**Hand-over after the visit: gas grill cart**

The customer sells outdoor kitchens through specialist dealers and wants a gas grill cart for people who cook on a terrace most weeks. It is a premium product. They plan on 2,500 a year.

**Cooking**
- Cooking surface of at least 2,400 cm², usable with the lid shut.
- Four zones, each set separately, with at least 7 kW in all on butane or propane at 30 mbar. It must light without matches.
- Each half of the surface carries a 10 kg pan, 200 mm across.
- At least half a litre of fat is caught, and emptied from the front without tools.

**Gas**
- The bottle travels with the grill, out of sight and away from the heat. It is 300 mm across, 480 mm high and 22 kg full, and its clip-on regulator stands 34 mm above it.
- Some owners have taller bottles. These may stand on the ground behind.
- The customer's 1 m hose set has a G1/4 left-hand union nut, 17 mm across flats.

**Size and handling**
- It must work in a terrace bay 1,000 mm wide and 900 mm deep, open lid and wheels included.
- No higher than 1,300 mm with the lid shut, to go under a window sill. Work surface 800 to 1,050 mm above the ground.
- At most 85 kg without the bottle, because two people lift it over steps.
- One person rolls it on paving and locks it in place. One side needs something to pull it by and hang tools on, good for 150 N.
- The lid opens with one hand, at 40 N or less, and stays open. Someone will lean on it: allow 100 N at its front edge.

**Surroundings**
- It stays outdoors all year, in rain and hot fat.
- It must not tip on a 10 degree slope.
- Leaked gas must not collect inside.
- Knobs and lid handle must be safe for bare hands.

**Design reasoning**

**Where the bottle goes**

The bay is 1,000 mm wide, and the bottle settles the layout. A 300 mm bottle beside a 780 mm body makes 1,080 mm, which is too wide. So the bottle stands underneath, in a closed cabinet 780 wide and 600 deep, with the firebox sunk into its top.

Height comes next. Bottle and regulator need 514 mm. On the cabinet floor they would leave 14 mm under the heat baffle, too little to clip the regulator on. Rather than raise the worktop, I sink the bottle into a spun steel dish 100 mm deep, which hangs through the floor. The way in over its rim is 508 mm high under the baffle's front flange and 504 under the grease drawer's apron, enough for the 480 mm bottle. A belt through a bracket on the rear panel holds it upright.

The dish has an 80 mm hole in its middle, so rain and heavy leaked gas can fall out, provided the bottle's foot ring lets them through. A closed ring would hold the gas in, so twelve 12 mm holes are drilled outside the ring, where the dish's floor turns up. The rear panel is slotted low and high. A taller bottle stands behind: the hose goes out through a grommet with a 24 mm bore, which passes the union nut (about 20 mm over its corners). The straight run inside is some 480 mm, so about half of the 1 m hose is left outside.

**Firebox and lid: cast, and how**

The firebox needs sloping floors, ribs for grates and heat tents, hinge forks and feet. Welded from sheet, each of these is another piece and another seam for fat. One casting has them all.

Sand casting would need little tooling, but walls of about 6 mm. Die casting in A380 aluminium gives 4 mm. I estimate 26 N to lift the die-cast lid; half as heavy again, it would take 39 N against the 40 allowed. So both are die cast, with 2 degrees of draft on the main walls and cross holes drilled afterwards.

The lid swings 92 degrees on two 8 mm pins, past its balance point, onto cast stops. It needs no spring. A 100 N push at the front edge, 560 mm above the hinge, meets stops at most 30 mm below it: 100 × 560 / 30 is about 1,900 N or more, shared by two. A 4 mm rib stands behind each stop, inside the firebox.

**Keeping 250 °C away from hands and sheet**

The casting stands on four 15 mm steatite spacers, on brackets in the top frame. An aluminium foot 313 mm from the middle moves 1.6 mm when heated by 230 K, so the bracket slots point at the middle and allow 2 mm each way. The worktop's opening clears the casting's wall by about 8 mm.

Bright galvanised shields stand in front, towards the taps and control panel, and at both ends. A galvanised baffle covers bottle and hose. The phenolic lid grip sits on 25 mm steatite spacers. Its brass inserts may still reach about 150 °C, near the limit of plain phenolic. A grip that gives way drops a hot lid, so it is moulded in a glass-filled, heat-resistant phenolic, and must be tested at full flame with the lid shut before release.

**Four burners, each on its own tap**

Burners running front to back can each sit directly on a tap's neck, with no pipe between. Burners running across would need four pipes from the front. So there are four stainless tubes, 22 mm in diameter, at 147 mm pitch.

Each jet has a 0.75 mm bore. Butane at 30 mbar leaves at about 49 m/s: 0.44 mm² × 49 m/s × 0.85 × 2.5 kg/m³ × 49.5 MJ/kg gives 2.3 kW. Propane gives 2.0 kW. The 69 ports of 2.2 mm make 262 mm², or about 8.8 W/mm² on butane. Five of them run over the top of the tube, so the flame lit on one side reaches the other row.

A die-cast venturi in each burner's mouth mixes gas and air. The burner is screwed down only at its tail, so it can slide on the tap's neck as it grows. The taps carry their own piezo strikers. All four clamp on one 16 mm stainless manifold.

**Grates, tents and fat**

The cooking surface is two stainless grates, each a bent frame of 8 mm rod with one long 6 mm rod welded to and fro across it at 18 mm pitch. Together they cover about 2,700 cm². A 200 mm pan lies on 11 bars: 9 N × 424 mm / 4 / 21 mm³ is 45 MPa. The frame works harder: in 6 mm rod it would see about 120 MPa in its 236 mm front span. Annealed 304 yields at about 110 MPa at 300 °C, so the frame's rod is 8 mm thick: 120 × (6/8)³ is 51 MPa, for about 0.5 kg more.

A folded stainless tent covers each burner. Fat runs off it to a floor that falls 50 mm to a central drain. Below hangs a 0.58 litre cup in a drawer. After 375 mm two tabs stop the drawer on the front beam, with the cup's rim 14 mm clear of the beam.

**Cabinet, rail and wheels**

The cabinet is 1.5 mm galvanised sheet, laser cut, folded and powder coated. At 2,500 a year that needs no press tools. It asks for one bend radius, open corners and holes clear of the bends. One side panel serves both sides, and one door both doors. The doors have no handles: a push frees a magnetic latch.

The rail is 14 mm stainless bar, 510 mm between the centres of its ends, with 38 mm of room for fingers. At 150 N in the middle it sees 150 × 510 / 4 / 269 = 71 MPa. A 4 mm plate behind each end spreads the load over the sheet. The cart rolls on four swivel castors with 100 mm wheels, and the front two have brakes.

**Other tools and bought parts**

The tents, at 10,000 a year, are blanked in a die and folded. Knobs and lid grips are moulded and venturis die cast. Taps, jets, electrodes, thermometer, castors, latches, regulator, hose, belt and fasteners are bought.

**Order of assembly**

1. Weld and coat the base, then fit the castors.
2. Stand the sides on it. Add baffle, drawer and front beam.
3. Clamp the taps on the manifold, fit the jets, test for leaks, and screw the unit to the control panel.
4. Build the head: rail, end shields, controls, front shield, firebox, electrodes, burners, crossover, knobs.
5. Lower the head on the cabinet and screw it down. Close the back.
6. Fit bottle and hose, and test again. Hang the doors.
7. Add tents, grates and lid.

**Check against the brief**

- Bay 1,000 × 900: met with the bottle inside. 894 wide from a swivelled wheel to the tool hook; 782 deep from a swivelled front wheel to the open lid.
- Height and work surface: met, 1,150 mm against 1,300, and 939 within 800 to 1,050.
- Mass: estimated at 76 kg; to be weighed.
- Cooking surface: met, about 2,700 cm² against 2,400, all below the firebox's rim and so usable with the lid shut.
- Four zones: met, one tap to each burner.
- Power: 8.0 kW on propane and about 9 on butane by calculation; flow and lighting to be tested.
- Pan load: 45 MPa in the bars and 51 in the frame, where 304 yields at about 110 at 300 °C; to be tested hot.
- Fat: met, 0.58 litres to the brim against 0.5, in a drawer pulled out by hand.
- Bottle inside: it fits, and the inlet takes the hose's G1/4 left-hand nut; the bottle's temperature is to be tested. Taller bottle behind: the hose reaches it, but must be unscrewed, refitted and leak tested. A bottle 300 mm across then makes the depth at least 920 mm from the knobs back, and about 960 from a swivelled front wheel, too much for the 900 mm bay. Will the buyer accept a deeper bay for these owners?
- Rail: 71 MPa in the bar; its screwed ends and the frame wall are to be tested.
- Rolling and locking: to be tested on paving.
- Lid: 26 N is an estimate; lifting force and the 100 N push are to be tested. With no bottle inside, that push may tip the cart: 100 N × 1.56 m is 156 Nm, against 76 kg × 9.81 × 0.24 m, or 179, less about 19 for the opened lid. That is too close on an estimated mass, so the rear castors must move back or the base needs ballast.
- Slope: met. With a wheel swivelled inward the support line is 240 mm from the middle. Even a centre of mass at worktop height moves only 166 mm at 10 degrees.
- Leaked gas: openings low in the cabinet; to be tested.
- Safe knobs and grip: to be tested with thermocouples.
- Weather: stainless, galvanised and coated parts; to be tested.
- Cost: not costed.

**What I accept**

The burners have no air shutter. The doors stop on the cabinet posts. Just 21 mm of worktop is left at each end.

**Open points**

These are open:

- Bay depth with a taller bottle: the buyer's answer is needed before release.
- Tipping by a push on the open lid: castors or ballast, as above.
- Door latches: ABS has little to spare in the heat. If they soften at full flame, they must be metal.
- Castings: a long run at full flame with the lid shut may take them above 250 °C. If it does, the lid's vents must grow.
- Worktop's edge: only about 8 mm from the hot wall and 4 from the hinge forks. If its coat scorches, it needs a bare stainless trim.

design.py (build123d, millimetres) builds the pieces and their assembly, and ends with product, the parts list, where each made piece names the folder of its shop programs. Its other words: bodies: what moves as one, the first standing still; joins: how the copies of a body hold; joints: a tree, each at 0 in the pose drawn; stops: copies that meet at the end of a range; followers: pushed along until they touch; rolls: how it runs on the floor; cables: drawn only; order: each copy with the way it comes from, and how far; show: about six seconds of the product at work; along: threaded on before the wire is fixed; in_place: wound, tied or threaded where it sits; carries: the load of its use; yearly: how many are made in a year; spec: the ratings, loads, sizes and flows of such a product. Part 1 of 3:

FILE: design.py
"""Four-burner LPG grill on a cabinet."""
from functools import cache
from math import atan2, cos, degrees, hypot, pi, radians, sqrt, tan

from build123d import *


# Cabinet
WIDTH, DEPTH = 780, 600
CASTOR_H, PLATE_T, BASE_H, SIDE_H, FRAME_H = 135, 4, 40, 588, 172
POST, RECESS = 40, 19
SHEET, THIN = 1.5, 0.8  # galvanised and stainless sheet
BEND, CORNER_GAP = 2 * SHEET, 0.2  # outside bend radius; gap at a folded corner
POST_RETURN, ANGLE_L, ANGLE_LEG, ANGLE_H = 45, 440, 32, 70
OPENING = WIDTH - 2 * POST
BASE_Z = CASTOR_H + PLATE_T
FLOOR_Z = BASE_Z + BASE_H
SEAM_Z = FLOOR_Z + SIDE_H
TOP_Z = SEAM_Z + FRAME_H
PANEL_Y, PANEL_H = RECESS - DEPTH / 2, FRAME_H - POST - 1
FIT_GAP = 0.5  # each side of a coated part that goes in between two others
M3_CLEAR, M4_CLEAR, M5_CLEAR, M6_CLEAR, CLINCH_HOLE, PILOT = 3.4, 4.5, 5.5, 6.6, 8.7, 3.3  # PILOT takes a 4.2 tapping screw
BOLT_X, BOLT_YS = WIDTH / 2 - POST / 2, (-200, 0, 200)  # sides to base and top frame
REAR_W, REAR_LIP, REAR_SCREWS = 750, 20, [(s * 365, z) for s in (-1, 1) for z in (-260, 0, 260)]  # x, z from its middle
MIDDLE_Z = FLOOR_Z + SIDE_H / 2
POST_SCREW_Y = DEPTH / 2 - 37
BEAM_W, BEAM_SCREW_ZS = 64, (SEAM_Z - 16, SEAM_Z - 36)
BAFFLE_Z, BAFFLE_D, BAFFLE_H = SEAM_Z - 58, 548, 20
BAFFLE_SETBACK = 24  # finger room between its front flange and the drawer's apron
BAFFLE_SCREW_Z = BAFFLE_Z - 12
PANEL_SCREWS = [(PANEL_Y + 18, SEAM_Z + z) for z in (16, 108)]  # y, z: a driver passes under and over the taps
VENT_L, VENT_W, VENT_PITCH = 120, 12, 150  # rear vents
GROMMET_X, GROMMET_Z = 300, BAFFLE_Z - 150  # the hose's way out to a bottle that stands outside
GROMMET_HOLE, GROMMET_BORE, GROMMET_D, GROMMET_LIP = 30, 24, 37, 2.2  # its bore passes the union nut

# Doors, castors, bottle dish, rail and hook
DOOR_GAP, DOOR_T, DOOR_LIP = 2.5, 18, 10
DOOR_W = (OPENING - 3 * DOOR_GAP) / 2
BUSH_D, BUSH_L, BUSH_FLANGE, DOOR_WASHER, DOOR_PLAY = 8, 4, 1, 1, 0.9
DOOR_PIN, DOOR_PIN_L, DOOR_GROOVE_AT = 6, 12, 9.3  # 2 mm to spare under the clip, for coat, folds and the beam's float
DOOR_H = SIDE_H - SHEET - 2 * BUSH_FLANGE - DOOR_WASHER - DOOR_PLAY
DOOR_Z = FLOOR_Z + BUSH_FLANGE + DOOR_WASHER + DOOR_H / 2
PIVOT_EDGE, PIVOT_FACE, DOOR_SWING = 14, 8, 132
PIVOT_X, PIVOT_Y = OPENING / 2 - DOOR_GAP - PIVOT_EDGE, PIVOT_FACE - DEPTH / 2
LATCH_X, LATCH_L, LATCH_H, LATCH_EAR, LATCH_HOLES, LATCH_BACK, STUD = 130, 54, 13, 2.5, 24, 18, 3
PLUNGER, LATCH_OUT, LATCH_PRESS, LATCH_TRAVEL = 6.5, 2.5, 1.8, 14
LATCH_Y, DOOR_PRESS = DOOR_T + LATCH_OUT - DEPTH / 2, degrees(atan2(LATCH_PRESS, PIVOT_X - LATCH_X))
LATCH_STUDS = [(s * LATCH_X + u * LATCH_HOLES / 2, LATCH_Y + LATCH_BACK) for s in (-1, 1) for u in (-1, 1)]
PLATE, PLATE_INSET, CASTOR_INSET = 109, 0.5, 28
CASTOR_X, CASTOR_Y, CASTOR_TURNS = WIDTH / 2 - CASTOR_INSET, DEPTH / 2 - CASTOR_INSET, (137, 146, 137, 137)
WHEEL_D, WHEEL_W, TRAIL, SWIVEL_D, SWIVEL_H = 100, 30, 32, 56, 14
DISH_X, DISH_R, DISH_H, DISH_RIM = -174, 158, 100, 174
DISH_DRAINS, DISH_DRAIN_D, DISH_DRAIN_R = 12, 12, 138  # outside the bottle's foot ring
BOTTLE_D, BOTTLE_H = 300, 480  # the bay takes up to 310 x 500, and taller bottles stand outside
BOTTLE_Z = FLOOR_Z + SHEET - DISH_H
CRADLE_W, CRADLE_H, BELT_W, BELT_T, BELT_BACK, BELT_Z = 160, 50, 25, 1.2, 14, BOTTLE_Z + 300
CUP_R, CUP_H, CUP_RIM = 80, 30, 90
DRAWER_W, DRAWER_H, DRAWER_FRONT, DRAWER_BACK, DRAWER_PULL, DRAWER_PLAY, GUIDE_LIP = 210, 31, 267, 230, 57, 1, 12
DRAWER_TRAVEL, DRAWER_TAPER, DRAWER_FORK, STOP_X, STOP_W, STOP_H = 375, 20, 184, 74, 28, 13  # its stop tabs pass beside the drain
GUIDE_W, DRAWER_Z = DRAWER_W + 2 * (DRAWER_PLAY + SHEET), BAFFLE_Z + SHEET + DRAWER_H
RAIL_D, RAIL_SPAN, RAIL_OUT, RAIL_R, RAIL_Z = 14, 510, 45, 21, TOP_Z - 66
RAIL_PLATE = 60
HOOK_T, HOOK_W, HOOK_TOP_R, HOOK_LOW_R, HOOK_STEM, HOOK_LEAN, HOOK_Y = 3, 8, 9, 12, 39, 28, -228

# Lid and firebox: ovals, drawn about the middle of their common rim
OVAL_Y, RIM_Z, STRAIGHT = -10, TOP_Z + 51, 240
WALL, DRAFT = 4, 2
LID_R, LID_H, LID_LAND = 270, 159, 2
DOME_R = (LID_R**2 + (LID_H - LID_LAND) ** 2) / (2 * (LID_H - LID_LAND))
SCOOP_R, BROW_R, BROW_BACK, BROW_DOWN = 470, 235, 18, 43  # the front is hollow in plan and bowed in height
HOOD_W, HOOD_L, HOOD_Y, HOOD_RISE, HOOD_LEAN, HOOD_VENT = 236, 104, 128, 1.5, 12, 46
DIAL_D, DIAL_SINK, DIAL_TILT, DIAL_POST = 50, 8, 23, 10
GRIP_R, GRIP_Y, GRIP_Z, GRIP_H, GRIP_LEAN = 830, 281, 2, 30, 30
GRIP_LOW_W, GRIP_TOP_W = 506, 478
GRIP_T, GRIP_BACK_R = 11, 1030  # thick in the middle, thin at the ends to keep off the lid
GRIP_X, GRIP_SCREW_Z, PAD_Y, SPACER, INSERT_D, INSERT_L = 130, 14, 215, 25, 8, 13
HINGE_X, HINGE_Y, HINGE_Z, HINGE_PIN, LID_SWING = 105.5, 279, 10, 8, 92
LUG_R, LUG_T, FORK_GAP, LUG_PLAY, LUG_H, LUG_WEB, WEB_Y, HEEL = 9, 6, 8.5, 1.2, 34, 110, 160, 30
GROOVE_D, GROOVE_AT, CLIP_T = 6, FORK_GAP + 2 * LUG_T + 1.2, 0.7  # the pins' groove for an E-clip DIN 6799
BOX_R, BOX_FRONT, FLARE_H, FLARE, FRONT_FLARE = 265, 212, 60, 25, 31
TUB_Z, HOPPER_Z, SPOUT_Z, TUB_W, TUB_D, TUB_R, END_FALL = -182, -232, -242, 530, 520, 25, 38  # undersides
FACET_Y, FACET_Z = 167, -125  # the flat wall that the burners pass
DRAIN_L, DRAIN_W, AIR_GAP, BOSS, RIB, RIB_REACH, HINGE_RIB = 80, 60, 8, 2.5, 2.5, 18, 205
BOX_SCREWS, FOOT_D, FOOT_Z, STANDOFF = [(x, y) for x in (-300, 300) for y in (-90, 90)], 13, -172, 15
BRACKET_L, BRACKET_W, BRACKET_H = 105, 210, 30
BRACKET_X, BRACKET_Z = WIDTH / 2 - 2 * SHEET, RIM_Z + FOOT_Z - STANDOFF
SHIELD_X, SHIELD_Y, SHIELD_LIP, SHIELD_NOTCH = 376, 223, 54, 275
SHIELD_LOW, SHIELD_STEP, SHIELD_TOP = SEAM_Z + 5, SEAM_Z + 59, TOP_Z - 9
SHIELD_FEET, SHIELD_SCREWS = [(345, y) for y in (-70, 70)], [(335, SHIELD_STEP + z) for z in (20, 80)]  # x, y and x, z

# Gas train
KNOB_PITCH, KNOB_Z = 147, TOP_Z - 107
KNOB_XS = [(i - 1.5) * KNOB_PITCH for i in range(4)]
KNOB_SKIRT, KNOB_WAIST, KNOB_FACE, KNOB_H, KNOB_WALL, INDEX_R = 51, 41, 38, 33, 2.5, 32
SPINDLE, SPINDLE_FLAT, HUB_L, TAP_PUSH, TAP_TURN = 6, 4.6, 12, 3, 210  # D-spindle of a gas tap
D_CLIP_T, D_CLIP_L = 0.3, 8
TAP_HOLES, TAP_L, PIPE_BACK, PIPE_DROP, STRAP_HOLES, STRAP_H = 30, 70, 20, 22, 24, 11
STRIKER_UP, STRIKER_L = 16, 52
JET = 0.75  # 2.3 kW of butane or 2.0 of propane at 30 mbar, for burners rated 2.2 kW
TAP_Y, KNOB_GAP = PANEL_Y + SHEET, TAP_PUSH + 1
SPINDLE_OUT = SHEET + KNOB_GAP + KNOB_H - KNOB_WALL
PIPE_D, PIPE_WALL, PIPE_R, PIPE_END, PIPE_PORT = 16, 1.5, 32, -270, 4
INLET_X, INLET_BACK, INLET_Z = 325, 96, BAFFLE_Z - 20  # the hose joins under the baffle, behind the right door
PIPE_Y, PIPE_Z = TAP_Y + PIPE_BACK, KNOB_Z - PIPE_DROP
SPIGOT_D, SPIGOT_L = PIPE_D - 2 * PIPE_WALL - 0.2, 10  # brazed into the manifold's ends
UNION_D, UNION_PITCH, UNION_HEX, UNION_L, HOSE_D = 13.16, 1.337, 8, 19, 14  # G1/4 left-hand with a cone seat
BURNER_D, BURNER_L, TAIL_L, TAIL_HOLE, BURNER_SLIDE = 22, 356, 18, 9, 46.5
AIR_AT, AIR_D, VENTURI_AT, VENTURI_L, VENTURI_PLAY, THROAT_AT, THROAT_D = 16, 12, 23, 40, 0.15, 8, 11
PORT_D, PORT_FIRST, PORT_PITCH, PORTS = 2.2, 73, 7.5, 32
CARRY_AT, CARRY_STEP, CARRY_PORTS = PORT_FIRST + PORT_PITCH, 30, 5  # carry-over ports beside the spark, degrees apart
BURNER_Y, BURNER_Z = TAP_Y + TAP_L - 8, KNOB_Z - RIM_Z
SEAT_Z = BURNER_Z - BURNER_D / 2
TAIL_Y = BURNER_Y + BURNER_L - TAIL_HOLE
SPARK_GAP, SPARK_REACH, SPARK_HOLES, SPARK_PLATE, SPARK_PLUG = 3.5, 6, 14, 1.2, 29
CROSS_W, CROSS_LIP, CROSS_RISER = 62, 16, 8
TENT_W, TENT_SLOPE, TENT_YS, TENT_Z, TENT_SEAT, TENT_CORNER = 80, 35, (-160, 176), -97, 32, 3
TENT_NOTCH_W, TENT_NOTCH_L, TENT_LAP, TENT_PLAY, HORN_H = 13, 10, 10, 2, 15  # the ribs' horns stand in the tents' notched corners
ROD, FRAME_ROD, GRATE_R, GRATE_FRONT, GRATE_Z, GRATE_PITCH, GRATE_BARS = 6, 8, 240, 184, -19, 18, 20

UP, DOWN = (Align.CENTER, Align.CENTER, Align.MIN), (Align.CENTER, Align.CENTER, Align.MAX)
SIDES = (-1, 1)


def slope(angle):
    return tan(radians(angle))


def facet(x):
    """A place inside the firebox's flat front wall at burner height: z points into the box, y down."""
    y = WALL - FACET_Y + (FACET_Z + WALL / 2 - BURNER_Z) * slope(DRAFT)
    return Plane((x, y, BURNER_Z), (1, 0, 0), (0, 1, slope(DRAFT))).location


ELECTRODES = [facet(x + BURNER_D / 2 + SPARK_GAP + SPARK_REACH) for x in KNOB_XS]
DIAL = Pos(0, 0, LID_H - DOME_R) * Rot(DIAL_TILT, 0, 0) * Pos(0, 0, DOME_R - DIAL_SINK)
GRIP_SEATS = [Pos(s * GRIP_X, -PAD_Y, GRIP_SCREW_Z) * Rot(90 - DRAFT, 0, 0) for s in SIDES]
GRIP_BOSSES = [at * Pos(0, 0, SPACER) * Rot(180, 0, 0) for at in GRIP_SEATS]
HINGES = [Pos(s * (HINGE_X - FORK_GAP / 2 - LUG_T), HINGE_Y, HINGE_Z) * Rot(0, -90 * s, 0) for s in SIDES]

# Drilled holes: place (drilled down its z), diameter, depth
HINGE_HOLES = [(at * Pos(0, 0, 1), HINGE_PIN + 0.3, FORK_GAP + 2 * LUG_T + 2) for at in HINGES]
LID_HOLES = [*HINGE_HOLES, (DIAL, DIAL_POST + 0.5, 2 * WALL), *[(at, M5_CLEAR, 2 * WALL) for at in GRIP_SEATS]]
FIREBOX_HOLES = [*HINGE_HOLES, *[(at * Pos(0, 0, -WALL - 1) * Rot(180, 0, 0), 7, 2 * WALL + 1) for at in ELECTRODES]]
FIREBOX_THREADS = [*[(at * Pos(0, -SPARK_HOLES, -WALL - BOSS) * Rot(180, 0, 0), 4, 2 * WALL + BOSS) for at in ELECTRODES],
                   *[(Pos(x, TAIL_Y - OVAL_Y, SEAT_Z), 4, 2 * WALL + BOSS) for x in KNOB_XS]]
FOOT_THREADS = [(Pos(x, y, FOOT_Z) * Rot(180, 0, 0), 6, 15) for x, y in BOX_SCREWS]
VENTURI_THREAD = [(Pos(0, THIN + VENTURI_PLAY - BURNER_D / 2, THROAT_AT) * Rot(90, 0, 0), 3, 9)]
RAIL_HOLES = [(Pos(0, s * RAIL_SPAN / 2) * Rot(0, -90, 0), 6, 15) for s in SIDES]


def drill(holes):
    add([Solid.make_cylinder(d / 2, depth, Plane(at).offset(-depth)) for at, d, depth in holes], mode=Mode.SUBTRACT)


def pierce(plane, points, d, reach=WIDTH):
    """Round holes, square to the plane, through all within reach of it."""
    with Locations(plane), Locations(*points):
        Cylinder(d / 2, 2 * reach, mode=Mode.SUBTRACT)


def folded(plane, points, width, t=SHEET):
    """Sheet whose outer face runs anticlockwise through the points; the inside radius is t."""
    outer = [Vector(p) for p in points]
    inward = [Vector(0, 0, 1).cross(b - a).normalized() for a, b in zip(outer, outer[1:])]
    inner = [p + (m + n) * (t / (1 + m.dot(n))) for p, m, n in zip(outer, inward[:1] + inward, inward + inward[-1:])]
    with BuildPart() as strip:
        with BuildSketch(plane.offset(-width / 2)):
            Polygon(*outer, *inner[::-1], align=None)
            for corners, radius in ((outer, 2 * t), (inner, t)):
                fillet([vertices().sort_by_distance(p)[0] for p in corners[1:-1]], radius)
        extrude(amount=width)
    return strip.part


def pan(length, width, depth, side_lip=0):
    """A folded pan, open downward; the side walls close the corners over the end walls."""
    with BuildPart() as box:
        for plane, span, run, lip, gap in ((Plane.XZ, length, width, 0, SHEET + CORNER_GAP), (Plane.YZ, width, length, side_lip, 0)):
            half = [(span / 2 - lip, -depth)] * bool(lip) + [(span / 2, -depth), (span / 2, 0)]
            add(folded(plane, half + [(-u, v) for u, v in half[::-1]], run - 2 * BEND))
            with Locations(plane), Locations((0, -BEND)), GridLocations(span - SHEET, 0, 2, 1):
                Box(SHEET, depth - BEND - BEND * bool(lip), run - 2 * gap, align=(Align.CENTER, Align.MAX, Align.CENTER))
    return box.part


def oval(points, arc_r=0, y=0):
    """An outline of (radius, z) points, turned round both ends of the straight middle; arc_r bows its third side."""
    with BuildPart() as body:
        with BuildSketch(Plane.YZ.offset(STRAIGHT / 2)) as half:
            with BuildLine():
                if arc_r:
                    RadiusArc(points[2], points[3], -arc_r)
                    Polyline(*points[3:], *points[:3])
                else:
                    Polyline(*points, close=True)
            make_face()
        revolve(axis=Axis((STRAIGHT / 2, 0, 0), (0, 0, -1)), revolution_arc=180)
        extrude(half.sketch, amount=-STRAIGHT)
        add(body.part.rotate(Axis.Z, 180))
    return body.part.moved(Pos(0, y))


def scoop(points, arc_r=0):
    """The hollow front, from (distance before the middle, z) points that rise."""
    reach = points[0][0] + SCOOP_R
    return oval([(0, points[0][1]), *[(reach - y, z) for y, z in points], (0, points[-1][1])], -arc_r, -reach)


def rod(path, d, bore=0):
    with BuildPart() as bar:
        with BuildSketch(Plane(path @ 0, z_dir=path % 0)):
            Circle(d / 2)
            if bore:
                Circle(bore / 2, mode=Mode.SUBTRACT)
        sweep(path=path)
    return bar.part


def turned(points):
    with BuildPart() as body:
        with BuildSketch(Plane.XZ):
            Polygon(*points, align=None)
        revolve(axis=Axis.Z)
    return body.part


# Cabinet

def make_base():
    with BuildPart() as base:
        add(pan(WIDTH, DEPTH, BASE_H))
        pierce(Plane.XY, [(DISH_X, 0)], 2 * DISH_R + 14, SHEET)
        pierce(Plane.XY, [(s * BOLT_X, y) for s in SIDES for y in BOLT_YS], CLINCH_HOLE, SHEET)
        pierce(Plane.XY, [(s * PIVOT_X, PIVOT_Y) for s in SIDES], DOOR_PIN + 0.2, SHEET)
    return base.part


def make_castor_plate():
    corner = CASTOR_INSET - PLATE_INSET
    with BuildPart() as plate:
        with BuildSketch():
            with Locations((corner, corner)):
                Polygon((0, 0), (-PLATE, 0), (-PLATE, -25), (-25, -PLATE), (0, -PLATE), align=None)
            fillet(vertices(), 2)
            Circle(13 / 2, mode=Mode.SUBTRACT)  # M12 castor stem
        extrude(amount=PLATE_T)
    return plate.part


def dish_line(radius, height, rim, knuckle, hole=0):
    """The inside of a spun dish, from its middle to the edge of its rim."""
    with BuildLine() as line:
        Polyline((hole / 2, 0), (radius - height * slope(3), 0), (radius, height), (rim, height))
        fillet(line.vertices().sort_by(Axis.X)[1], knuckle)
        fillet(line.vertices().sort_by(Axis.X)[-2], 5)
    return line.wire()


BOTTLE_DISH, GREASE_CUP = (DISH_R, DISH_H, DISH_RIM, 22, 80), (CUP_R, CUP_H, CUP_RIM, 8)


def spun(line, t):
    with BuildPart() as dish:
        with BuildSketch(Plane.XZ):
            make_face(line.offset_2d(t, side=Side.RIGHT).edges())
        revolve(axis=Axis.Z)
    return dish.part


def make_bottle_dish():
    with BuildPart() as dish:
        add(spun(dish_line(*BOTTLE_DISH), SHEET))  # the middle hole drains rain and leaked gas
        with PolarLocations(DISH_DRAIN_R, DISH_DRAINS, 180 / DISH_DRAINS):  # these drain what a closed foot ring keeps from it
            Cylinder(DISH_DRAIN_D / 2, 30, mode=Mode.SUBTRACT)
    return dish.part


def make_grease_cup():
    return spun(dish_line(*GREASE_CUP), THIN)


def make_side_panel():
    """Drawn lying, x down the cabinet; both ends are pierced alike, so one panel serves both sides."""
    screws = [(POST_SCREW_Y, BAFFLE_SCREW_Z), *[(-POST_SCREW_Y, z) for z in (*BEAM_SCREW_ZS, BAFFLE_SCREW_Z)]]
    with BuildPart() as panel:
        add(pan(SIDE_H, DEPTH, POST, side_lip=POST_RETURN))
        with BuildSketch(Plane.YZ), Locations(*[(y, BOLT_X - WIDTH / 2) for y in BOLT_YS]):
            SlotCenterToCenter(2, M6_CLEAR, rotation=90)  # the sides are drawn up to beam and baffle, then bolted
        extrude(amount=SIDE_H, both=True, mode=Mode.SUBTRACT)
        pierce(Plane.XY.offset(-POST), [(s * (z - MIDDLE_Z), y) for y, z in screws for s in SIDES], PILOT, SHEET)
        pierce(Plane.XZ.offset(-DEPTH / 2), [(z, x - WIDTH / 2) for x, z in REAR_SCREWS if x > 0], PILOT, SHEET)
    return panel.part


def make_rear_panel():
    """Laps over the rear posts; its lips go in between them."""
    y = SIDE_H / 2 - FIT_GAP
    with BuildPart() as panel:
        add(folded(Plane.YZ, [(y, -REAR_LIP), (y, 0), (-y, 0), (-y, -REAR_LIP)], OPENING - 2 * BEND))
        Box(REAR_W, 2 * (y - BEND), SHEET, align=DOWN)
        with BuildSketch():
            with GridLocations(0, SIDE_H - 130, 1, 2), GridLocations(VENT_PITCH, 2 * VENT_W, 4, 3):
                SlotOverall(VENT_L, VENT_W)
        extrude(amount=-SHEET, mode=Mode.SUBTRACT)
        pierce(Plane.XY, REAR_SCREWS, M5_CLEAR)
        pierce(Plane.XY, [(GROMMET_X, MIDDLE_Z - GROMMET_Z)], GROMMET_HOLE)
    return panel.part


def make_bottle_cradle():
    """Stands out from the rear panel."""
    x, reach = CRADLE_W / 2, (DEPTH - BOTTLE_D) / 2
    with BuildPart() as cradle:
        add(folded(Plane.XY, [(-x, reach), (-x, 0), (x, 0), (x, reach)], CRADLE_H))
        with BuildSketch(Plane.YZ), Locations((BELT_BACK + 2, 0)):
            RectangleRounded(4, BELT_W + 4, 1.5)
        extrude(amount=CRADLE_W, both=True, mode=Mode.SUBTRACT)
    return cradle.part


def make_front_beam():
    back, x = PANEL_Y + BEAM_W, OPENING / 2
    with BuildPart() as beam:  # ties the front posts and carries the door latches
        add(folded(Plane.XZ.offset(-(PANEL_Y + back - BEND) / 2), [(x, -45), (x, 0), (-x, 0), (-x, -45)], BEAM_W - BEND))
        add(folded(Plane.YZ, [(back, -20), (back, 0), (PANEL_Y, 0)], OPENING - 2 * BEND))
        with BuildSketch():
            with Locations(*[(s * PIVOT_X, PIVOT_Y + RECESS / 2) for s in SIDES]):
                SlotCenterToCenter(RECESS, 14, rotation=90)  # ears for the doors' upper pivots
        extrude(amount=-SHEET)
        pierce(Plane.XY, [(s * PIVOT_X, PIVOT_Y) for s in SIDES], DOOR_PIN + 0.2)
        pierce(Plane.XY, LATCH_STUDS, STUD)
        pierce(Plane.YZ, [(-POST_SCREW_Y, z - SEAM_Z) for z in BEAM_SCREW_ZS], M5_CLEAR)
    return beam.part

def make_heat_baffle():
    """Keeps heat and stray fat off the bottle and hose. Its front flange turns down and runs unbroken under the cup guide, to carry the open drawer;
    the side flanges reach past it to the posts."""
    x, y, front = OPENING / 2, BAFFLE_D / 2, BAFFLE_SETBACK - BAFFLE_D / 2
    with BuildPart() as baffle:
        add(folded(Plane.XZ.offset(-BAFFLE_SETBACK / 2), [(x, -BAFFLE_H), (x, 0), (-x, 0), (-x, -BAFFLE_H)], BAFFLE_D - BAFFLE_SETBACK - 2 * BEND))
        add(folded(Plane.YZ, [(0, 0), (front, 0), (front, -BAFFLE_H)], OPENING - 2 * BEND))
        add(folded(Plane.YZ, [(0, -SHEET), (y, -SHEET), (y, 12)], OPENING - 2 * BEND))
        with Locations((0, front + BEND, -BEND)), GridLocations(OPENING - SHEET, 0, 2, 1):
            Box(SHEET, BAFFLE_SETBACK, BAFFLE_H - BEND, align=(Align.CENTER, Align.MAX, Align.MAX))
        pierce(Plane.XY, [(INLET_X, PIPE_Y + INLET_BACK)], PIPE_D + 8)
        pierce(Plane.YZ, [(s * POST_SCREW_Y, BAFFLE_SCREW_Z - BAFFLE_Z) for s in SIDES], M5_CLEAR)
    return baffle.part


def make_cup_guide():
    """A channel whose lips hold the drawer down; its front edge stops it with the cup under the drain."""
    x, top, length = GUIDE_W / 2, DRAWER_H + DRAWER_PLAY + 2 * SHEET, DRAWER_FRONT + DRAWER_BACK - THIN
    with BuildPart() as guide:
        add(folded(Plane.XZ.offset(length / 2 - DRAWER_BACK), [(GUIDE_LIP - x, top), (-x, top), (-x, 0), (x, 0), (x, top), (x - GUIDE_LIP, top)], length))
    return guide.part


def make_cup_drawer():
    """The grease cup hangs in it. Fingers pull its apron from under the baffle, and the shut doors keep it in.
    Two tabs stop it on the front beam's lip with the cup clear, while its tails stay under the guide's lips."""
    x, length = DRAWER_W / 2, DRAWER_FRONT + DRAWER_BACK - 2 * THIN
    stop, heel = PANEL_Y + BEAM_W - OVAL_Y + DRAWER_TRAVEL + THIN, DRAWER_TRAVEL - DRAWER_FRONT + THIN
    with BuildPart() as drawer:
        add(folded(Plane.XZ.offset(length / 2 - DRAWER_BACK), [(x, -DRAWER_H), (x, 0), (-x, 0), (-x, -DRAWER_H)], length, THIN))
        add(folded(Plane.YZ, [(0, 0), (-DRAWER_FRONT, 0), (-DRAWER_FRONT, -DRAWER_PULL)], DRAWER_W - 4 * THIN, THIN))
        fillet(edges().filter_by(Axis.Y).group_by(Axis.Z)[0], 15)
        pierce(Plane.XY, [(0, 0)], 2 * CUP_R + 11)
        with BuildSketch(), Locations((0, stop - 4)):
            RectangleRounded(DRAWER_FORK, DRAWER_BACK, 1.5, align=(Align.CENTER, Align.MIN))
        extrude(amount=-THIN, mode=Mode.SUBTRACT)
        add([folded(Plane.YZ.offset(s * STOP_X), [(stop - STOP_H, -THIN), (stop, -THIN), (stop, STOP_H)], STOP_W, THIN) for s in SIDES])
        with BuildSketch(Plane.YZ.offset(-x)), Locations((0, -DRAWER_H)):  # at the stop, lifting the front dips the tabs and frees it for washing
            Polygon((heel, 0), (DRAWER_BACK, 0), (DRAWER_BACK, DRAWER_TAPER), align=None)
        extrude(amount=DRAWER_W, mode=Mode.SUBTRACT)
    return drawer.part


def make_door():
    """Top and bottom are alike, so one door serves both sides; the latch's magnet holds on its upper lip."""
    with BuildPart() as door:
        add(pan(DOOR_W, DOOR_H, DOOR_T, side_lip=DOOR_LIP))
        pierce(Plane.XZ, [(DOOR_W / 2 - PIVOT_EDGE, -PIVOT_FACE)], BUSH_D)
    return door.part


def make_top_frame():
    front, x, drop = -DEPTH / 2, OPENING / 2, RIM_Z - TOP_Z
    reveal_h = FRAME_H - POST - SHEET
    with BuildPart() as frame:
        add(pan(WIDTH, DEPTH, FRAME_H))
        with Locations((0, front, -POST)):
            Box(OPENING + 2 * BEND + SHEET, 2 * SHEET, FRAME_H, align=DOWN, mode=Mode.SUBTRACT)
        reveal = folded(Plane.XY.offset(reveal_h / 2 - FRAME_H), [(x, front + POST_RETURN), (x, front), (x + 10, front)], reveal_h)
        add([reveal, reveal.mirror(Plane.YZ)])
        with BuildSketch(Plane((0, OVAL_Y, 0))):  # the firebox hangs clear of the worktop
            SlotCenterToCenter(STRAIGHT, 2 * (BOX_R - drop * slope(FLARE) + AIR_GAP))
            with Locations((0, drop * slope(FRONT_FLARE) - BOX_FRONT - AIR_GAP - SCOOP_R)):
                SlotCenterToCenter(STRAIGHT, 2 * SCOOP_R, mode=Mode.SUBTRACT)
        extrude(amount=-SHEET, mode=Mode.SUBTRACT)
        with BuildSketch(Plane.XZ.offset(front)):
            with Locations((0, -FRAME_H + 50)), GridLocations(VENT_PITCH, 2 * VENT_W, 4, 2):
                SlotOverall(VENT_L, VENT_W)
        extrude(amount=SHEET, mode=Mode.SUBTRACT)
        pierce(Plane.YZ, [(y, z - TOP_Z) for y, z in PANEL_SCREWS], PILOT, x + SHEET)
        pierce(Plane.YZ.offset(WIDTH / 2), [(s * RAIL_SPAN / 2, RAIL_Z - TOP_Z) for s in SIDES], M6_CLEAR, SHEET)
    return frame.part


def make_frame_angle():
    """Doubles the top frame's end behind the firebox bracket, and carries the nuts for the side panel's screws"""
    with BuildPart() as angle:
        add(folded(Plane.XZ, [(-ANGLE_LEG, 0), (0, 0), (0, ANGLE_H)], ANGLE_L))
        pierce(Plane.XY, [(BOLT_X - WIDTH / 2 + SHEET, y) for y in BOLT_YS], CLINCH_HOLE)
    return angle.part


def make_firebox_bracket():
    """A lipped shelf whose wall and gussets are welded to the frame angle"""
    y = BRACKET_W / 2
    with BuildPart() as bracket:
        add(folded(Plane.YZ.offset(-BRACKET_L / 2), [(y, -BRACKET_H), (y, 0), (-y, 0), (-y, -BRACKET_H)], BRACKET_L - 2 * BEND))
        add(folded(Plane.XZ, [(0, -BRACKET_H), (0, 0), (-BRACKET_L, 0), (-BRACKET_L, -12)], BRACKET_W - 2 * BEND))
        with Locations((-CORNER_GAP, 0, -BEND)), GridLocations(0, BRACKET_W - SHEET, 1, 2):
            Box(BEND, SHEET, BRACKET_H - BEND, align=(Align.MAX, Align.CENTER, Align.MAX))
        with BuildSketch():  # the slots point at the firebox's middle, so the hot casting can grow
            with Locations(*[Location((u - BRACKET_X, v), degrees(atan2(v, u))) for u, v in BOX_SCREWS if u > 0]):
                SlotCenterToCenter(4, M6_CLEAR)
        extrude(amount=-SHEET, mode=Mode.SUBTRACT)
        pierce(Plane.XY, [(u - BRACKET_X, v) for u, v in SHIELD_FEET], M4_CLEAR)
    return bracket.part


def make_end_shield():
    """Bright sheet between the firebox and the top frame's end, standing on the bracket"""
    x, y, low, top = SHIELD_X, SHIELD_Y, SHIELD_STEP - BRACKET_Z, SHIELD_TOP - BRACKET_Z
    with BuildPart() as shield:
        add(folded(Plane.XY.offset((low + top) / 2), [(x - SHIELD_LIP, -y), (x, -y), (x, y), (x - SHIELD_LIP, y)], top - low))
        add(folded(Plane.XZ, [(x - 42, 0), (x, 0), (x, top)], BRACKET_W - 30))
        pierce(Plane.XY, SHIELD_FEET, PILOT, SHEET)
        pierce(Plane.XZ, [(u, z - BRACKET_Z) for u, z in SHIELD_SCREWS], PILOT)
    return shield.part


def make_front_shield():
    """Bright sheet between the firebox and the taps, manifold and control panel"""
    low, step, top = [z - KNOB_Z for z in (SHIELD_LOW, SHIELD_STEP, SHIELD_TOP)]
    with BuildPart() as shield:
        add(folded(Plane.YZ, [(-12, low), (THIN, low), (THIN, top), (-12, top)], 2 * SHIELD_NOTCH, THIN))
        with Locations((0, THIN / 2, step)):
            Box(OPENING - 2 * BEND, THIN, top - step - 2 * THIN, align=UP)
        with BuildSketch(Plane.XZ), Locations(*[(x, STRIKER_UP / 2) for x in KNOB_XS]):
            SlotCenterToCenter(STRIKER_UP, 24, rotation=90)  # for each tap's neck and spark terminal
        extrude(amount=-THIN, mode=Mode.SUBTRACT)
        pierce(Plane.XZ, [(s * x, z - KNOB_Z) for x, z in SHIELD_SCREWS for s in SIDES], M5_CLEAR)
    return shield.part


def make_control_panel():
    """Drawn in place about the knobs' line; the top folds forward to roof the recess."""
    x, low = OPENING / 2 - FIT_GAP, SEAM_Z + FIT_GAP - KNOB_Z
    high = low + PANEL_H
    with BuildPart() as panel:
        add(folded(Plane.YZ, [(0, high - BEND), (0, low), (20, low)], 2 * (x - BEND)))
        add(folded(Plane.YZ, [(SHEET, low + BEND), (SHEET, high), (2 - RECESS, high)], 2 * (x - BEND)))
        add(folded(Plane.XY.offset((low + high) / 2), [(-x, 26), (-x, 0), (x, 0), (x, 26)], PANEL_H - 2 * BEND))
        pierce(Plane.XZ, [(x, 0) for x in KNOB_XS], SPINDLE + 4, SHEET)
        pierce(Plane.XZ, [(x + s * TAP_HOLES / 2, 0) for x in KNOB_XS for s in SIDES], M4_CLEAR, SHEET)
        pierce(Plane.XZ, [(x, INDEX_R) for x in KNOB_XS], 3, SHEET)  # index marks
        pierce(Plane.YZ, [(y - PANEL_Y, z - KNOB_Z) for y, z in PANEL_SCREWS], M4_CLEAR)
    return panel.part


def rail_path():
    y = RAIL_SPAN / 2
    return FilletPolyline((0, -y), (RAIL_OUT, -y), (RAIL_OUT, y), (0, y), radius=RAIL_R).wire()


def make_rail():
    path = rail_path()
    with BuildPart() as rail:
        add(rod(path, RAIL_D))
        drill(RAIL_HOLES)
    return rail.part


def make_rail_plate():
    """Spreads a rail end's load over the top frame's wall"""
    with BuildPart() as plate:
        with BuildSketch():
            RectangleRounded(RAIL_PLATE, RAIL_PLATE, 4)
            Circle(M6_CLEAR / 2, mode=Mode.SUBTRACT)
        extrude(amount=PLATE_T)
    return plate.part


def hook_path():
    up, across = Vector(0, 1).rotate(Axis.Z, -HOOK_LEAN), Vector(1, 0).rotate(Axis.Z, -HOOK_LEAN)
    with BuildLine() as path:
        tip = Line(-across * HOOK_TOP_R - up * 6, -across * HOOK_TOP_R)
        top = JernArc(tip @ 1, up, HOOK_TOP_R, -180)
        stem = PolarLine(top @ 1, HOOK_STEM, direction=-up)
        low = JernArc(stem @ 1, -up, HOOK_LOW_R, 90 + HOOK_LEAN)
        floor = PolarLine(low @ 1, 1, 0)
        horn = JernArc(floor @ 1, (1, 0), HOOK_LOW_R, 90)
        PolarLine(horn @ 1, 7, 90)
    return path.wire()


def make_hook():
    path = hook_path()
    with BuildPart() as hook:
        with BuildSketch(Plane(path @ 0, (0, 0, 1), path % 0)):
            Rectangle(HOOK_W, HOOK_T)
        sweep(path=path)
    return hook.part


# Lid and firebox

@cache
def lid_body(w):
    """The lid's outside (w = 0) or the room in it (w = WALL); the rim thickens to a seat."""
    r, land = DOME_R - w, 12 if w else LID_LAND
    edge = sqrt(r**2 - (DOME_R - LID_H + land) ** 2)
    front, brow = [sqrt((BROW_R - w) ** 2 - (BROW_DOWN + z) ** 2) - BROW_BACK for z in (land, LID_H)]
    with BuildPart() as body:
        add(oval([(0, 0), (edge + land * slope(5), 0), (edge, land), (0, LID_H - w)], r))
        add(scoop([(front + land * slope(5), 0), (front, land), (brow, LID_H)], BROW_R - w), mode=Mode.SUBTRACT)
        with BuildSketch(Plane((0, HOOD_Y - HOOD_L / 2, LID_H + HOOD_RISE - w - 45))):  # smoke hood behind the crown
            grow = 2 * (45 * slope(HOOD_LEAN) - w)
            Rectangle(HOOD_W + grow, HOOD_L + grow)
        extrude(amount=45, taper=HOOD_LEAN)
        with BuildSketch():  # upright pads for the grip's screws
            with Locations((0, w - PAD_Y - GRIP_SCREW_Z * slope(DRAFT))), GridLocations(2 * GRIP_X, 0, 2, 1):
                Rectangle(26 - 2 * w, 34, align=(Align.CENTER, Align.MIN))
        extrude(amount=GRIP_SCREW_Z + 12 - w, taper=DRAFT)
        with Locations(DIAL * Pos(0, 0, -w)):  # the thermometer's recess
            Cone(DIAL_D / 2 - 2 + w / 2, DIAL_D / 2 + 6 + w / 2, 16, align=UP, mode=Mode.SUBTRACT)
    return body.part


@cache
def lid_casting():
    with BuildPart() as lid:
        with BuildSketch(Plane.YZ):  # hinge lugs with webs up the dome; their heels stop the open lid
            Polygon((WEB_Y, 0), (HINGE_Y + HEEL, 0), (HINGE_Y + HEEL - 1, 12), (HINGE_Y, LUG_H), (WEB_Y, LUG_WEB), align=None)
        extrude(amount=STRAIGHT / 2, both=True)
        with BuildSketch():
            with Locations((0, HINGE_Y)), GridLocations(2 * HINGE_X, 0, 2, 1):
                Rectangle(FORK_GAP - LUG_PLAY, LID_R)
        extrude(amount=LUG_WEB, taper=0.7, mode=Mode.INTERSECT)
        add(lid_body(0))
        add(lid_body(WALL), mode=Mode.SUBTRACT)
        with BuildSketch(Plane.XY.offset(LID_H - 45)):  # smoke vents in the hood's back
            with Locations((0, HOOD_Y + 1)), GridLocations(HOOD_VENT + 8, 0, 4, 1):
                Rectangle(HOOD_VENT - 3, 14)
        extrude(amount=50, taper=-DRAFT, mode=Mode.SUBTRACT)
    return lid.part


def make_lid():
    with BuildPart() as lid:
        add(lid_casting())
        drill(LID_HOLES)
    return lid.part


def grip_cone(radius, back, points):
    """Turned about the axis of a bow whose foot lies back from the grip's lower edge, from (distance behind that foot, z) points."""
    return turned([(radius - u, GRIP_Z + z) for u, z in points]).moved(Pos(0, radius + back - GRIP_Y) * Rot(0, 0, 90))


GRIP_RAKE = GRIP_H * slope(GRIP_LEAN)


def behind_grip():
    return grip_cone(GRIP_BACK_R, GRIP_T, [(0, -60), (0, 0), (GRIP_RAKE, GRIP_H), (GRIP_RAKE, GRIP_H + 60), (300, GRIP_H + 60), (300, -60)])


def make_grip_insert(bore=5):
    """Knurled and blind; the spacer bears on its mouth."""
    r, mouth = INSERT_D / 2, [(0, 2 - INSERT_L), (bore / 2, 2 - INSERT_L), (bore / 2, 0)] if bore else [(0, 0)]
    return turned([*mouth, (r, 0), (r, -6), (r - 0.7, -6), (r - 0.7, -8), (r, -8), (r, -INSERT_L), (0, -INSERT_L)])


def grip_moulding():
    """Heat-proof plastic, on ceramic spacers."""
    with BuildPart() as grip:
        face = [(GRIP_RAKE + 0.7, GRIP_H), (GRIP_RAKE - 0.4, GRIP_H - 0.7), (1, 1.7), (1.5, 0.7)]  # with broken edges
        add(grip_cone(GRIP_R, 0, [(GRIP_T + 1, 0), (GRIP_RAKE + GRIP_T + 1, GRIP_H), *face]))
        with BuildSketch(Plane.XZ.offset(PAD_Y - 20)):
            with Locations((0, GRIP_Z - 1)):
                Polygon((-GRIP_LOW_W / 2, 0), (GRIP_LOW_W / 2, 0), (GRIP_TOP_W / 2, GRIP_H + 2), (-GRIP_TOP_W / 2, GRIP_H + 2), align=None)
        extrude(amount=90, mode=Mode.INTERSECT)
        add(behind_grip(), mode=Mode.SUBTRACT)
        with BuildSketch(*[Plane(at).offset(SPACER + 0.5) for at in GRIP_SEATS]):
            Circle(INSERT_D - 1)
        bosses = extrude(amount=40, taper=-2 * DRAFT, mode=Mode.PRIVATE)
        add(bosses & behind_grip().moved(Pos(0, -2)))
    return grip.part


def make_grip():
    with BuildPart() as grip:
        add(grip_moulding())
        with Locations(*GRIP_BOSSES):
            add(make_grip_insert(bore=0), mode=Mode.SUBTRACT)
    return grip.part


@cache
def firebox_body(w):
    """The firebox's outside (w = 0) or the room in it (w = WALL)."""
    draft, low = slope(DRAFT), SPOUT_Z - 10
    rim, front = BOX_R - w * hypot(1, slope(FLARE)), BOX_FRONT - w * hypot(1, slope(FRONT_FLARE))
    knee, front_knee = rim - FLARE_H * slope(FLARE), front - FLARE_H * slope(FRONT_FLARE)
    floor = [(10 + w, TUB_W + 2 * (10 - TUB_Z) / slope(END_FALL) - w / 2, TUB_D + 40), (TUB_Z + w, TUB_W - w / 2, TUB_D),
             *[(z, DRAIN_L - 2 * inset, DRAIN_W - 2 * inset) for z, inset in ((HOPPER_Z + w, w), (SPOUT_Z, w + (HOPPER_Z + w - SPOUT_Z) * draft))]]
    with BuildPart() as body:
        for z, length, width in floor:
            with BuildSketch(Plane.XY.offset(z)):
                RectangleRounded(length, width, TUB_R - w)
        loft(ruled=True)
        add(oval([(0, low), (knee + (low + FLARE_H) * draft, low), (knee, -FLARE_H), (rim, 0), (0, 0)]), mode=Mode.INTERSECT)
        add(scoop([(front_knee + (low + FLARE_H) * draft, low), (front_knee, -FLARE_H), (front, 0)]), mode=Mode.SUBTRACT)
        with BuildSketch(Plane.YZ):
            with Locations((w - FACET_Y, FACET_Z + w / 2)):
                Polygon((0, 0), (-50, 50), (-50, -120), (120 * draft, -120), align=None)
        extrude(amount=WIDTH, both=True, mode=Mode.SUBTRACT)
        with BuildSketch(Plane.XY.offset(SEAT_Z - (WALL + BOSS) * (1 - w / WALL))):  # hollow seats for the burners' tails
            with Locations(*[(x, TAIL_Y - OVAL_Y) for x in KNOB_XS]):
                Circle(4.5 + w)
        extrude(amount=-50, taper=-3, mode=Mode.SUBTRACT)
    return body.part


def firebox_windows(s, reach=60):
    """The burners' windows in front (s = -1) or the air inlets behind (s = 1), as far out as reach."""
    y, length, width = (FACET_Y - 8, 26, 29) if s < 0 else (TENT_YS[1] + 6, 46, 20)
    with BuildPart() as windows:
        with BuildSketch(Plane((0, s * y, BURNER_Z + 1), (1, 0, 0), (0, s, 0))):
            with Locations(*[(x, 0) for x in KNOB_XS]):
                RectangleRounded(length, width, 4)
        extrude(amount=reach, taper=-DRAFT)
    return windows.part


def firebox_ribs():
    """Each runs from its place out to the wall, and down to the floor."""
    seats = [x + s * TENT_SEAT for x in KNOB_XS for s in SIDES]
    seat_z = TENT_Z - (TENT_SEAT + RIB / 2) * slope(TENT_SLOPE) - THIN / cos(radians(TENT_SLOPE))
    front, back = Rot(0, 0, 180) * Pos(0, GRATE_FRONT - RIB_REACH), Pos(0, GRATE_R - RIB_REACH)
    under_grate = [*[Pos(s * x, 0) * front for s in SIDES for x in (16, seats[-1])], *[Pos(s * 16, 0) * back for s in SIDES],
                   *[Pos(s * STRAIGHT / 2, 0) * Rot(0, 0, s * a) * back for s in SIDES for a in (-50, -105)]]
    under_tents, horns = [[at for x in seats for at in (Pos(x, TENT_YS[0] + reach) * Rot(0, 0, 180), Pos(x, TENT_YS[1] - reach))]
                          for reach in (TENT_NOTCH_L + TENT_LAP, TENT_NOTCH_L - TENT_PLAY)]
    under_hinges = [Pos(s * HINGE_X, HINGE_RIB) for s in SIDES]  # the braces take the lid stops' load
    with BuildPart() as ribs:
        for z, t, places in ((GRATE_Z, WALL, under_hinges), (GRATE_Z, RIB, under_grate), (seat_z, RIB, under_tents), (seat_z + HORN_H, RIB, horns)):
            with BuildSketch(Plane.XY.offset(z)), Locations(*places):
                Rectangle(t, 80, align=(Align.CENTER, Align.MIN))
            extrude(amount=HOPPER_Z - z, taper=-0.8)
        add(firebox_body(WALL / 2), mode=Mode.INTERSECT)
    return ribs.part

@cache
def firebox_casting():
    """Its inside corners, like the lid's, are drawn without their casting radii"""
    stop = HINGE_Y - HINGE_Z * slope(LID_SWING / 2)
    with BuildPart() as box:
        with BuildSketch(Plane.YZ):  # hinge forks
            Polygon((BOX_R - 3, 0), (BOX_R - 27, -56), (HINGE_Y + LUG_R + 1, -6), (HINGE_Y + LUG_R + 1.3, 0), (HINGE_Y + LUG_R, HINGE_Z + LUG_R),
                    (HINGE_Y - LUG_R + 1, HINGE_Z + LUG_R), (HINGE_Y - LUG_R + 0.4, 0), align=None)
            fillet(vertices().group_by(Axis.Y)[-1], LUG_R - 1)
        extrude(amount=STRAIGHT / 2, both=True)
        with BuildSketch():
            with Locations((0, HINGE_Y)), GridLocations(2 * HINGE_X, 0, 2, 1), GridLocations(FORK_GAP + LUG_T, 0, 2, 1):
                Rectangle(LUG_T, 100)
        extrude(amount=50, both=True, taper=1.2, mode=Mode.INTERSECT)
        with BuildSketch():  # stops for the lid's heels
            with Locations((0, stop)), GridLocations(2 * HINGE_X, 0, 2, 1):
                Rectangle(FORK_GAP + LUG_T, 6, align=(Align.CENTER, Align.MAX))
        extrude(amount=HINGE_Z - HEEL - 2, taper=LID_SWING - 90)
        with BuildSketch(Plane.XY.offset(FOOT_Z)), Locations(*BOX_SCREWS):  # blind feet, so no screw pierces the floor
            Circle(FOOT_D / 2)
        extrude(amount=30, taper=-DRAFT)
        with BuildSketch(Plane.XY.offset(BURNER_Z + 8)):  # pads for the electrodes' screws
            with Locations(*[(at.position.X, (FACET_Z - BURNER_Z - 8) * slope(DRAFT) - FACET_Y) for at in ELECTRODES]):
                Rectangle(9, 2 * BOSS)
        extrude(amount=FACET_Z - BURNER_Z, taper=-DRAFT)
        add(firebox_body(0))
        add(firebox_body(WALL), mode=Mode.SUBTRACT)
        add(firebox_ribs())
        with Locations(*[at for at, _, _ in FOOT_THREADS]):  # cored leads for the tap drill
            Cone(1.7, 2.3, 13, align=DOWN, mode=Mode.SUBTRACT)
        add([firebox_windows(s) for s in SIDES], mode=Mode.SUBTRACT)
    return box.part


def make_firebox():
    with BuildPart() as box:
        add(firebox_casting())
        drill(FIREBOX_HOLES + FIREBOX_THREADS + FOOT_THREADS)
    return box.part


def grate_frame_path():
    x, corner = FRAME_ROD / 2 + 1, 2 * FRAME_ROD
    with BuildSketch() as outline:
        SlotCenterToCenter(STRAIGHT, 2 * GRATE_R)
        with Locations((x, -GRATE_FRONT)):
            Rectangle(WIDTH, DEPTH, align=Align.MIN, mode=Mode.INTERSECT)
        fillet([v for v in vertices() if v.X < x + 1 or v.Y < 1 - GRATE_FRONT], corner)
    joint, *rest = outline.edges().sort_by(Axis.X)
    return Wire([Edge.make_line((x, 0.2), (x, GRATE_R - corner)), *rest, Edge.make_line((x, corner - GRATE_FRONT), (x, -0.2))])


def make_grate_frame():
    return rod(grate_frame_path(), FRAME_ROD)


def grate_rod_path():
    """One rod runs to and fro; each turn lies on the frame."""
    def frame_y(x, s):
        return max(s * sqrt(GRATE_R**2 - max(x - STRAIGHT / 2, 0) ** 2), -GRATE_FRONT)

    r = GRATE_PITCH / 2
    at = (r, -GRATE_FRONT - ROD)
    with BuildLine() as path:
        for i in range(1, GRATE_BARS):
            x, s = i * GRATE_PITCH, 1 if i % 2 else -1
            y = round(frame_y(x, s))
            Line(at, (x - r, y))
            at = ThreePointArc((x - r, y), (x, y + s * r), (x + r, y)) @ 1
        Line(at, (at.X, round(frame_y(at.X, -1)) - 2 * ROD))
    return path.wire()


def make_grate_rod():
    return rod(grate_rod_path(), ROD)


def make_heat_tent():
    """Lies on four ribs."""
    x, length = TENT_W / 2, TENT_YS[1] - TENT_YS[0]
    with BuildPart() as tent:
        add(folded(Plane.XZ, [(x, -x * slope(TENT_SLOPE)), (0, 0), (-x, -x * slope(TENT_SLOPE))], length, THIN))
        with Locations(*[Rot(0, s * TENT_SLOPE, 0) * Pos(s * x / cos(radians(TENT_SLOPE)), 0) for s in SIDES]), GridLocations(0, length, 1, 2):
            Box(2 * TENT_NOTCH_W, 2 * TENT_NOTCH_L, 4 * THIN, mode=Mode.SUBTRACT)
        fillet([edge for edge in edges().group_by(SortBy.LENGTH)[0] if abs(edge.center().X) > x / 2], TENT_CORNER)
        with Locations(*[Rot(0, s * TENT_SLOPE, 0) * Pos(s * 32, 0) for s in SIDES]), GridLocations(0, 40, 1, 8):
            Cylinder(4, 4 * THIN, mode=Mode.SUBTRACT)
    return tent.part


# Gas train

def pinched(plane, d, wall, flat, flush):
    """A tube's end, pressed shut beyond the plane's origin."""
    width, taper = pi * (d - wall) / 2 + wall, 1.2 * d
    shapes = []
    for w in (0, wall):
        with BuildPart() as end:
            with BuildSketch(plane.offset(-taper)):
                Circle(d / 2 - w)
            with BuildSketch(plane), Locations((0, flush)):
                SlotOverall(width - 2 * w, 0.02 if w else 2 * wall)
            loft()
            if not w:
                extrude(faces().sort_by(Axis(plane.origin, plane.z_dir))[-1], amount=flat)
        shapes.append(end.part)
    return shapes[0] - shapes[1]


def make_burner():
    """Drawn along z from its mouth, y down; the air windows are fixed, so it has no shutter"""
    round_l = BURNER_L - TAIL_L - 1.2 * BURNER_D
    with BuildPart() as burner:
        Cylinder(BURNER_D / 2, round_l, align=UP)
        Cylinder(BURNER_D / 2 - THIN, round_l, align=UP, mode=Mode.SUBTRACT)
        pierce(Plane.YZ, [(0, AIR_AT)], AIR_D)
        pierce(Plane.YZ, [(0, PORT_FIRST + i * PORT_PITCH) for i in range(PORTS)], PORT_D)
        with Locations((0, 0, CARRY_AT)), PolarLocations(BURNER_D / 2, CARRY_PORTS, 180 + CARRY_STEP, CARRY_PORTS * CARRY_STEP):
            Cylinder(PORT_D / 2, 4 * THIN, rotation=(0, 90, 0), mode=Mode.SUBTRACT)  # they lead the flame over the top to the far row
        add(pinched(Plane.XY.offset(BURNER_L - TAIL_L), BURNER_D, THIN, TAIL_L, BURNER_D / 2 - THIN))
        pierce(Plane.XZ, [(0, BURNER_L - TAIL_HOLE)], M4_CLEAR)
        pierce(Plane.XZ.offset(BURNER_D / 2), [(0, VENTURI_AT + THROAT_AT)], M3_CLEAR, 2)
    return burner.part


VENTURI_R = BURNER_D / 2 - THIN - VENTURI_PLAY
VENTURI_BELL = [(VENTURI_R - 1.5, 0), (THROAT_D / 2 + 1, THROAT_AT / 2), (THROAT_D / 2, THROAT_AT)]


def venturi_casting():
    r = VENTURI_R
    return turned([*VENTURI_BELL[::-1], (r - 0.15, 0), (r, THROAT_AT), (r - 0.5, VENTURI_L), (r - 2, VENTURI_L)])


def make_venturi():
    """Slips into the burner's mouth; a screw through the tube draws it to the wall."""
    with BuildPart() as venturi:
        add(venturi_casting())
        drill(VENTURI_THREAD)
    return venturi.part


def make_crossover():
    """Stands on the burners' tails; its roof and lips lead the gas of the last ports to the next burner."""
    length, roof = 3 * KNOB_PITCH + 30, BURNER_D - THIN + 0.5
    with BuildPart() as cross:
        add(folded(Plane.YZ, [(-CROSS_RISER, roof / 2 + 1), (-CROSS_RISER, 0), (TAIL_HOLE, 0)], length, THIN))
        add(folded(Plane.YZ, [(THIN - CROSS_RISER, roof / 2), (THIN - CROSS_RISER, roof), (2 * THIN - CROSS_W, roof)], length, THIN))
        for i in (-1, 0, 1):
            add(folded(Plane.YZ.offset(i * KNOB_PITCH), [(-CROSS_W / 2, roof), (-CROSS_W, roof), (-CROSS_W, roof - CROSS_LIP)], KNOB_PITCH - BURNER_D - 6, THIN))
        with BuildSketch(), Locations(*[(x, 0) for x in KNOB_XS]):
            SlotCenterToCenter(4, M4_CLEAR)  # it grows more than the casting
        extrude(amount=THIN, mode=Mode.SUBTRACT)
    return cross.part


def manifold_path():
    """Along the taps, back past the front beam, and down through the baffle."""
    with BuildLine() as path:
        along = FilletPolyline((PIPE_END, 0), (INLET_X, 0), (INLET_X, INLET_BACK - PIPE_R), radius=PIPE_R)
        down = TangentArc(along @ 1, (INLET_X, INLET_BACK, -PIPE_R), tangent=along % 1)
        Line(down @ 1, (INLET_X, INLET_BACK, INLET_Z - PIPE_Z))
    return path.wire()


def make_manifold():
    path = manifold_path()
    with BuildPart() as manifold:
        add(rod(path, PIPE_D, PIPE_D - 2 * PIPE_WALL))
        pierce(Plane.XY.offset(PIPE_D / 2), [(x, 0) for x in KNOB_XS], PIPE_PORT, PIPE_D / 2)
    return manifold.part


def d_section(grow):
    """The 6 mm D-spindle's section, grown all round."""
    with BuildSketch() as section:
        Circle(SPINDLE / 2 + grow)
        with Locations((0, SPINDLE_FLAT - SPINDLE / 2 + grow)):
            Rectangle(2 * SPINDLE, SPINDLE, align=(Align.CENTER, Align.MIN), mode=Mode.SUBTRACT)
    return section.sketch


def knob_room():
    """The hollow back of a knob, with the hub that takes the spindle's D-clip."""
    w, skirt, roof = KNOB_WALL, KNOB_SKIRT / 2, KNOB_H - KNOB_WALL
    bore = d_section(D_CLIP_T - 0.04).moved(Pos(0, 0, roof - D_CLIP_L))
    with BuildPart() as room:
        add(turned([(0, 0), (skirt - w, 0), (skirt - w - 0.2, 4), (KNOB_WAIST / 2 - w, 11), (KNOB_FACE / 2 - w, roof), (0, roof)]))
        with Locations((0, (SPINDLE_FLAT - SPINDLE) / 2, roof)):
            Cone(5.2, 5.4, HUB_L, align=DOWN, mode=Mode.SUBTRACT)
        fillet(edges().group_by(Axis.Z)[-1], 0.8)
        extrude(bore, amount=D_CLIP_L)
        extrude(bore, amount=D_CLIP_L - HUB_L, taper=-5)  # lead-in
    return room.part


def make_knob():
    skirt = KNOB_SKIRT / 2
    with BuildPart() as knob:
        add(turned([(0, 0), (skirt, 0), (skirt - 0.2, 5), (KNOB_WAIST / 2, 12), (KNOB_FACE / 2, KNOB_H), (0, KNOB_H)]))
        fillet(edges().group_by(Axis.Z)[-1], 1.5)
        add(knob_room(), mode=Mode.SUBTRACT)
        with BuildSketch(Plane.XY.offset(8)):  # ticks: bars at off and full flame, dots down to the low flame
            with PolarLocations(skirt - 2.8, 2, 0, 180):
                Rectangle(1.6, 7)
            with PolarLocations(skirt - 2.8, 8, -15, 75 - TAP_TURN + 15):
                Circle(0.8)
        extrude(amount=5, taper=-3, mode=Mode.SUBTRACT)
    return knob.part
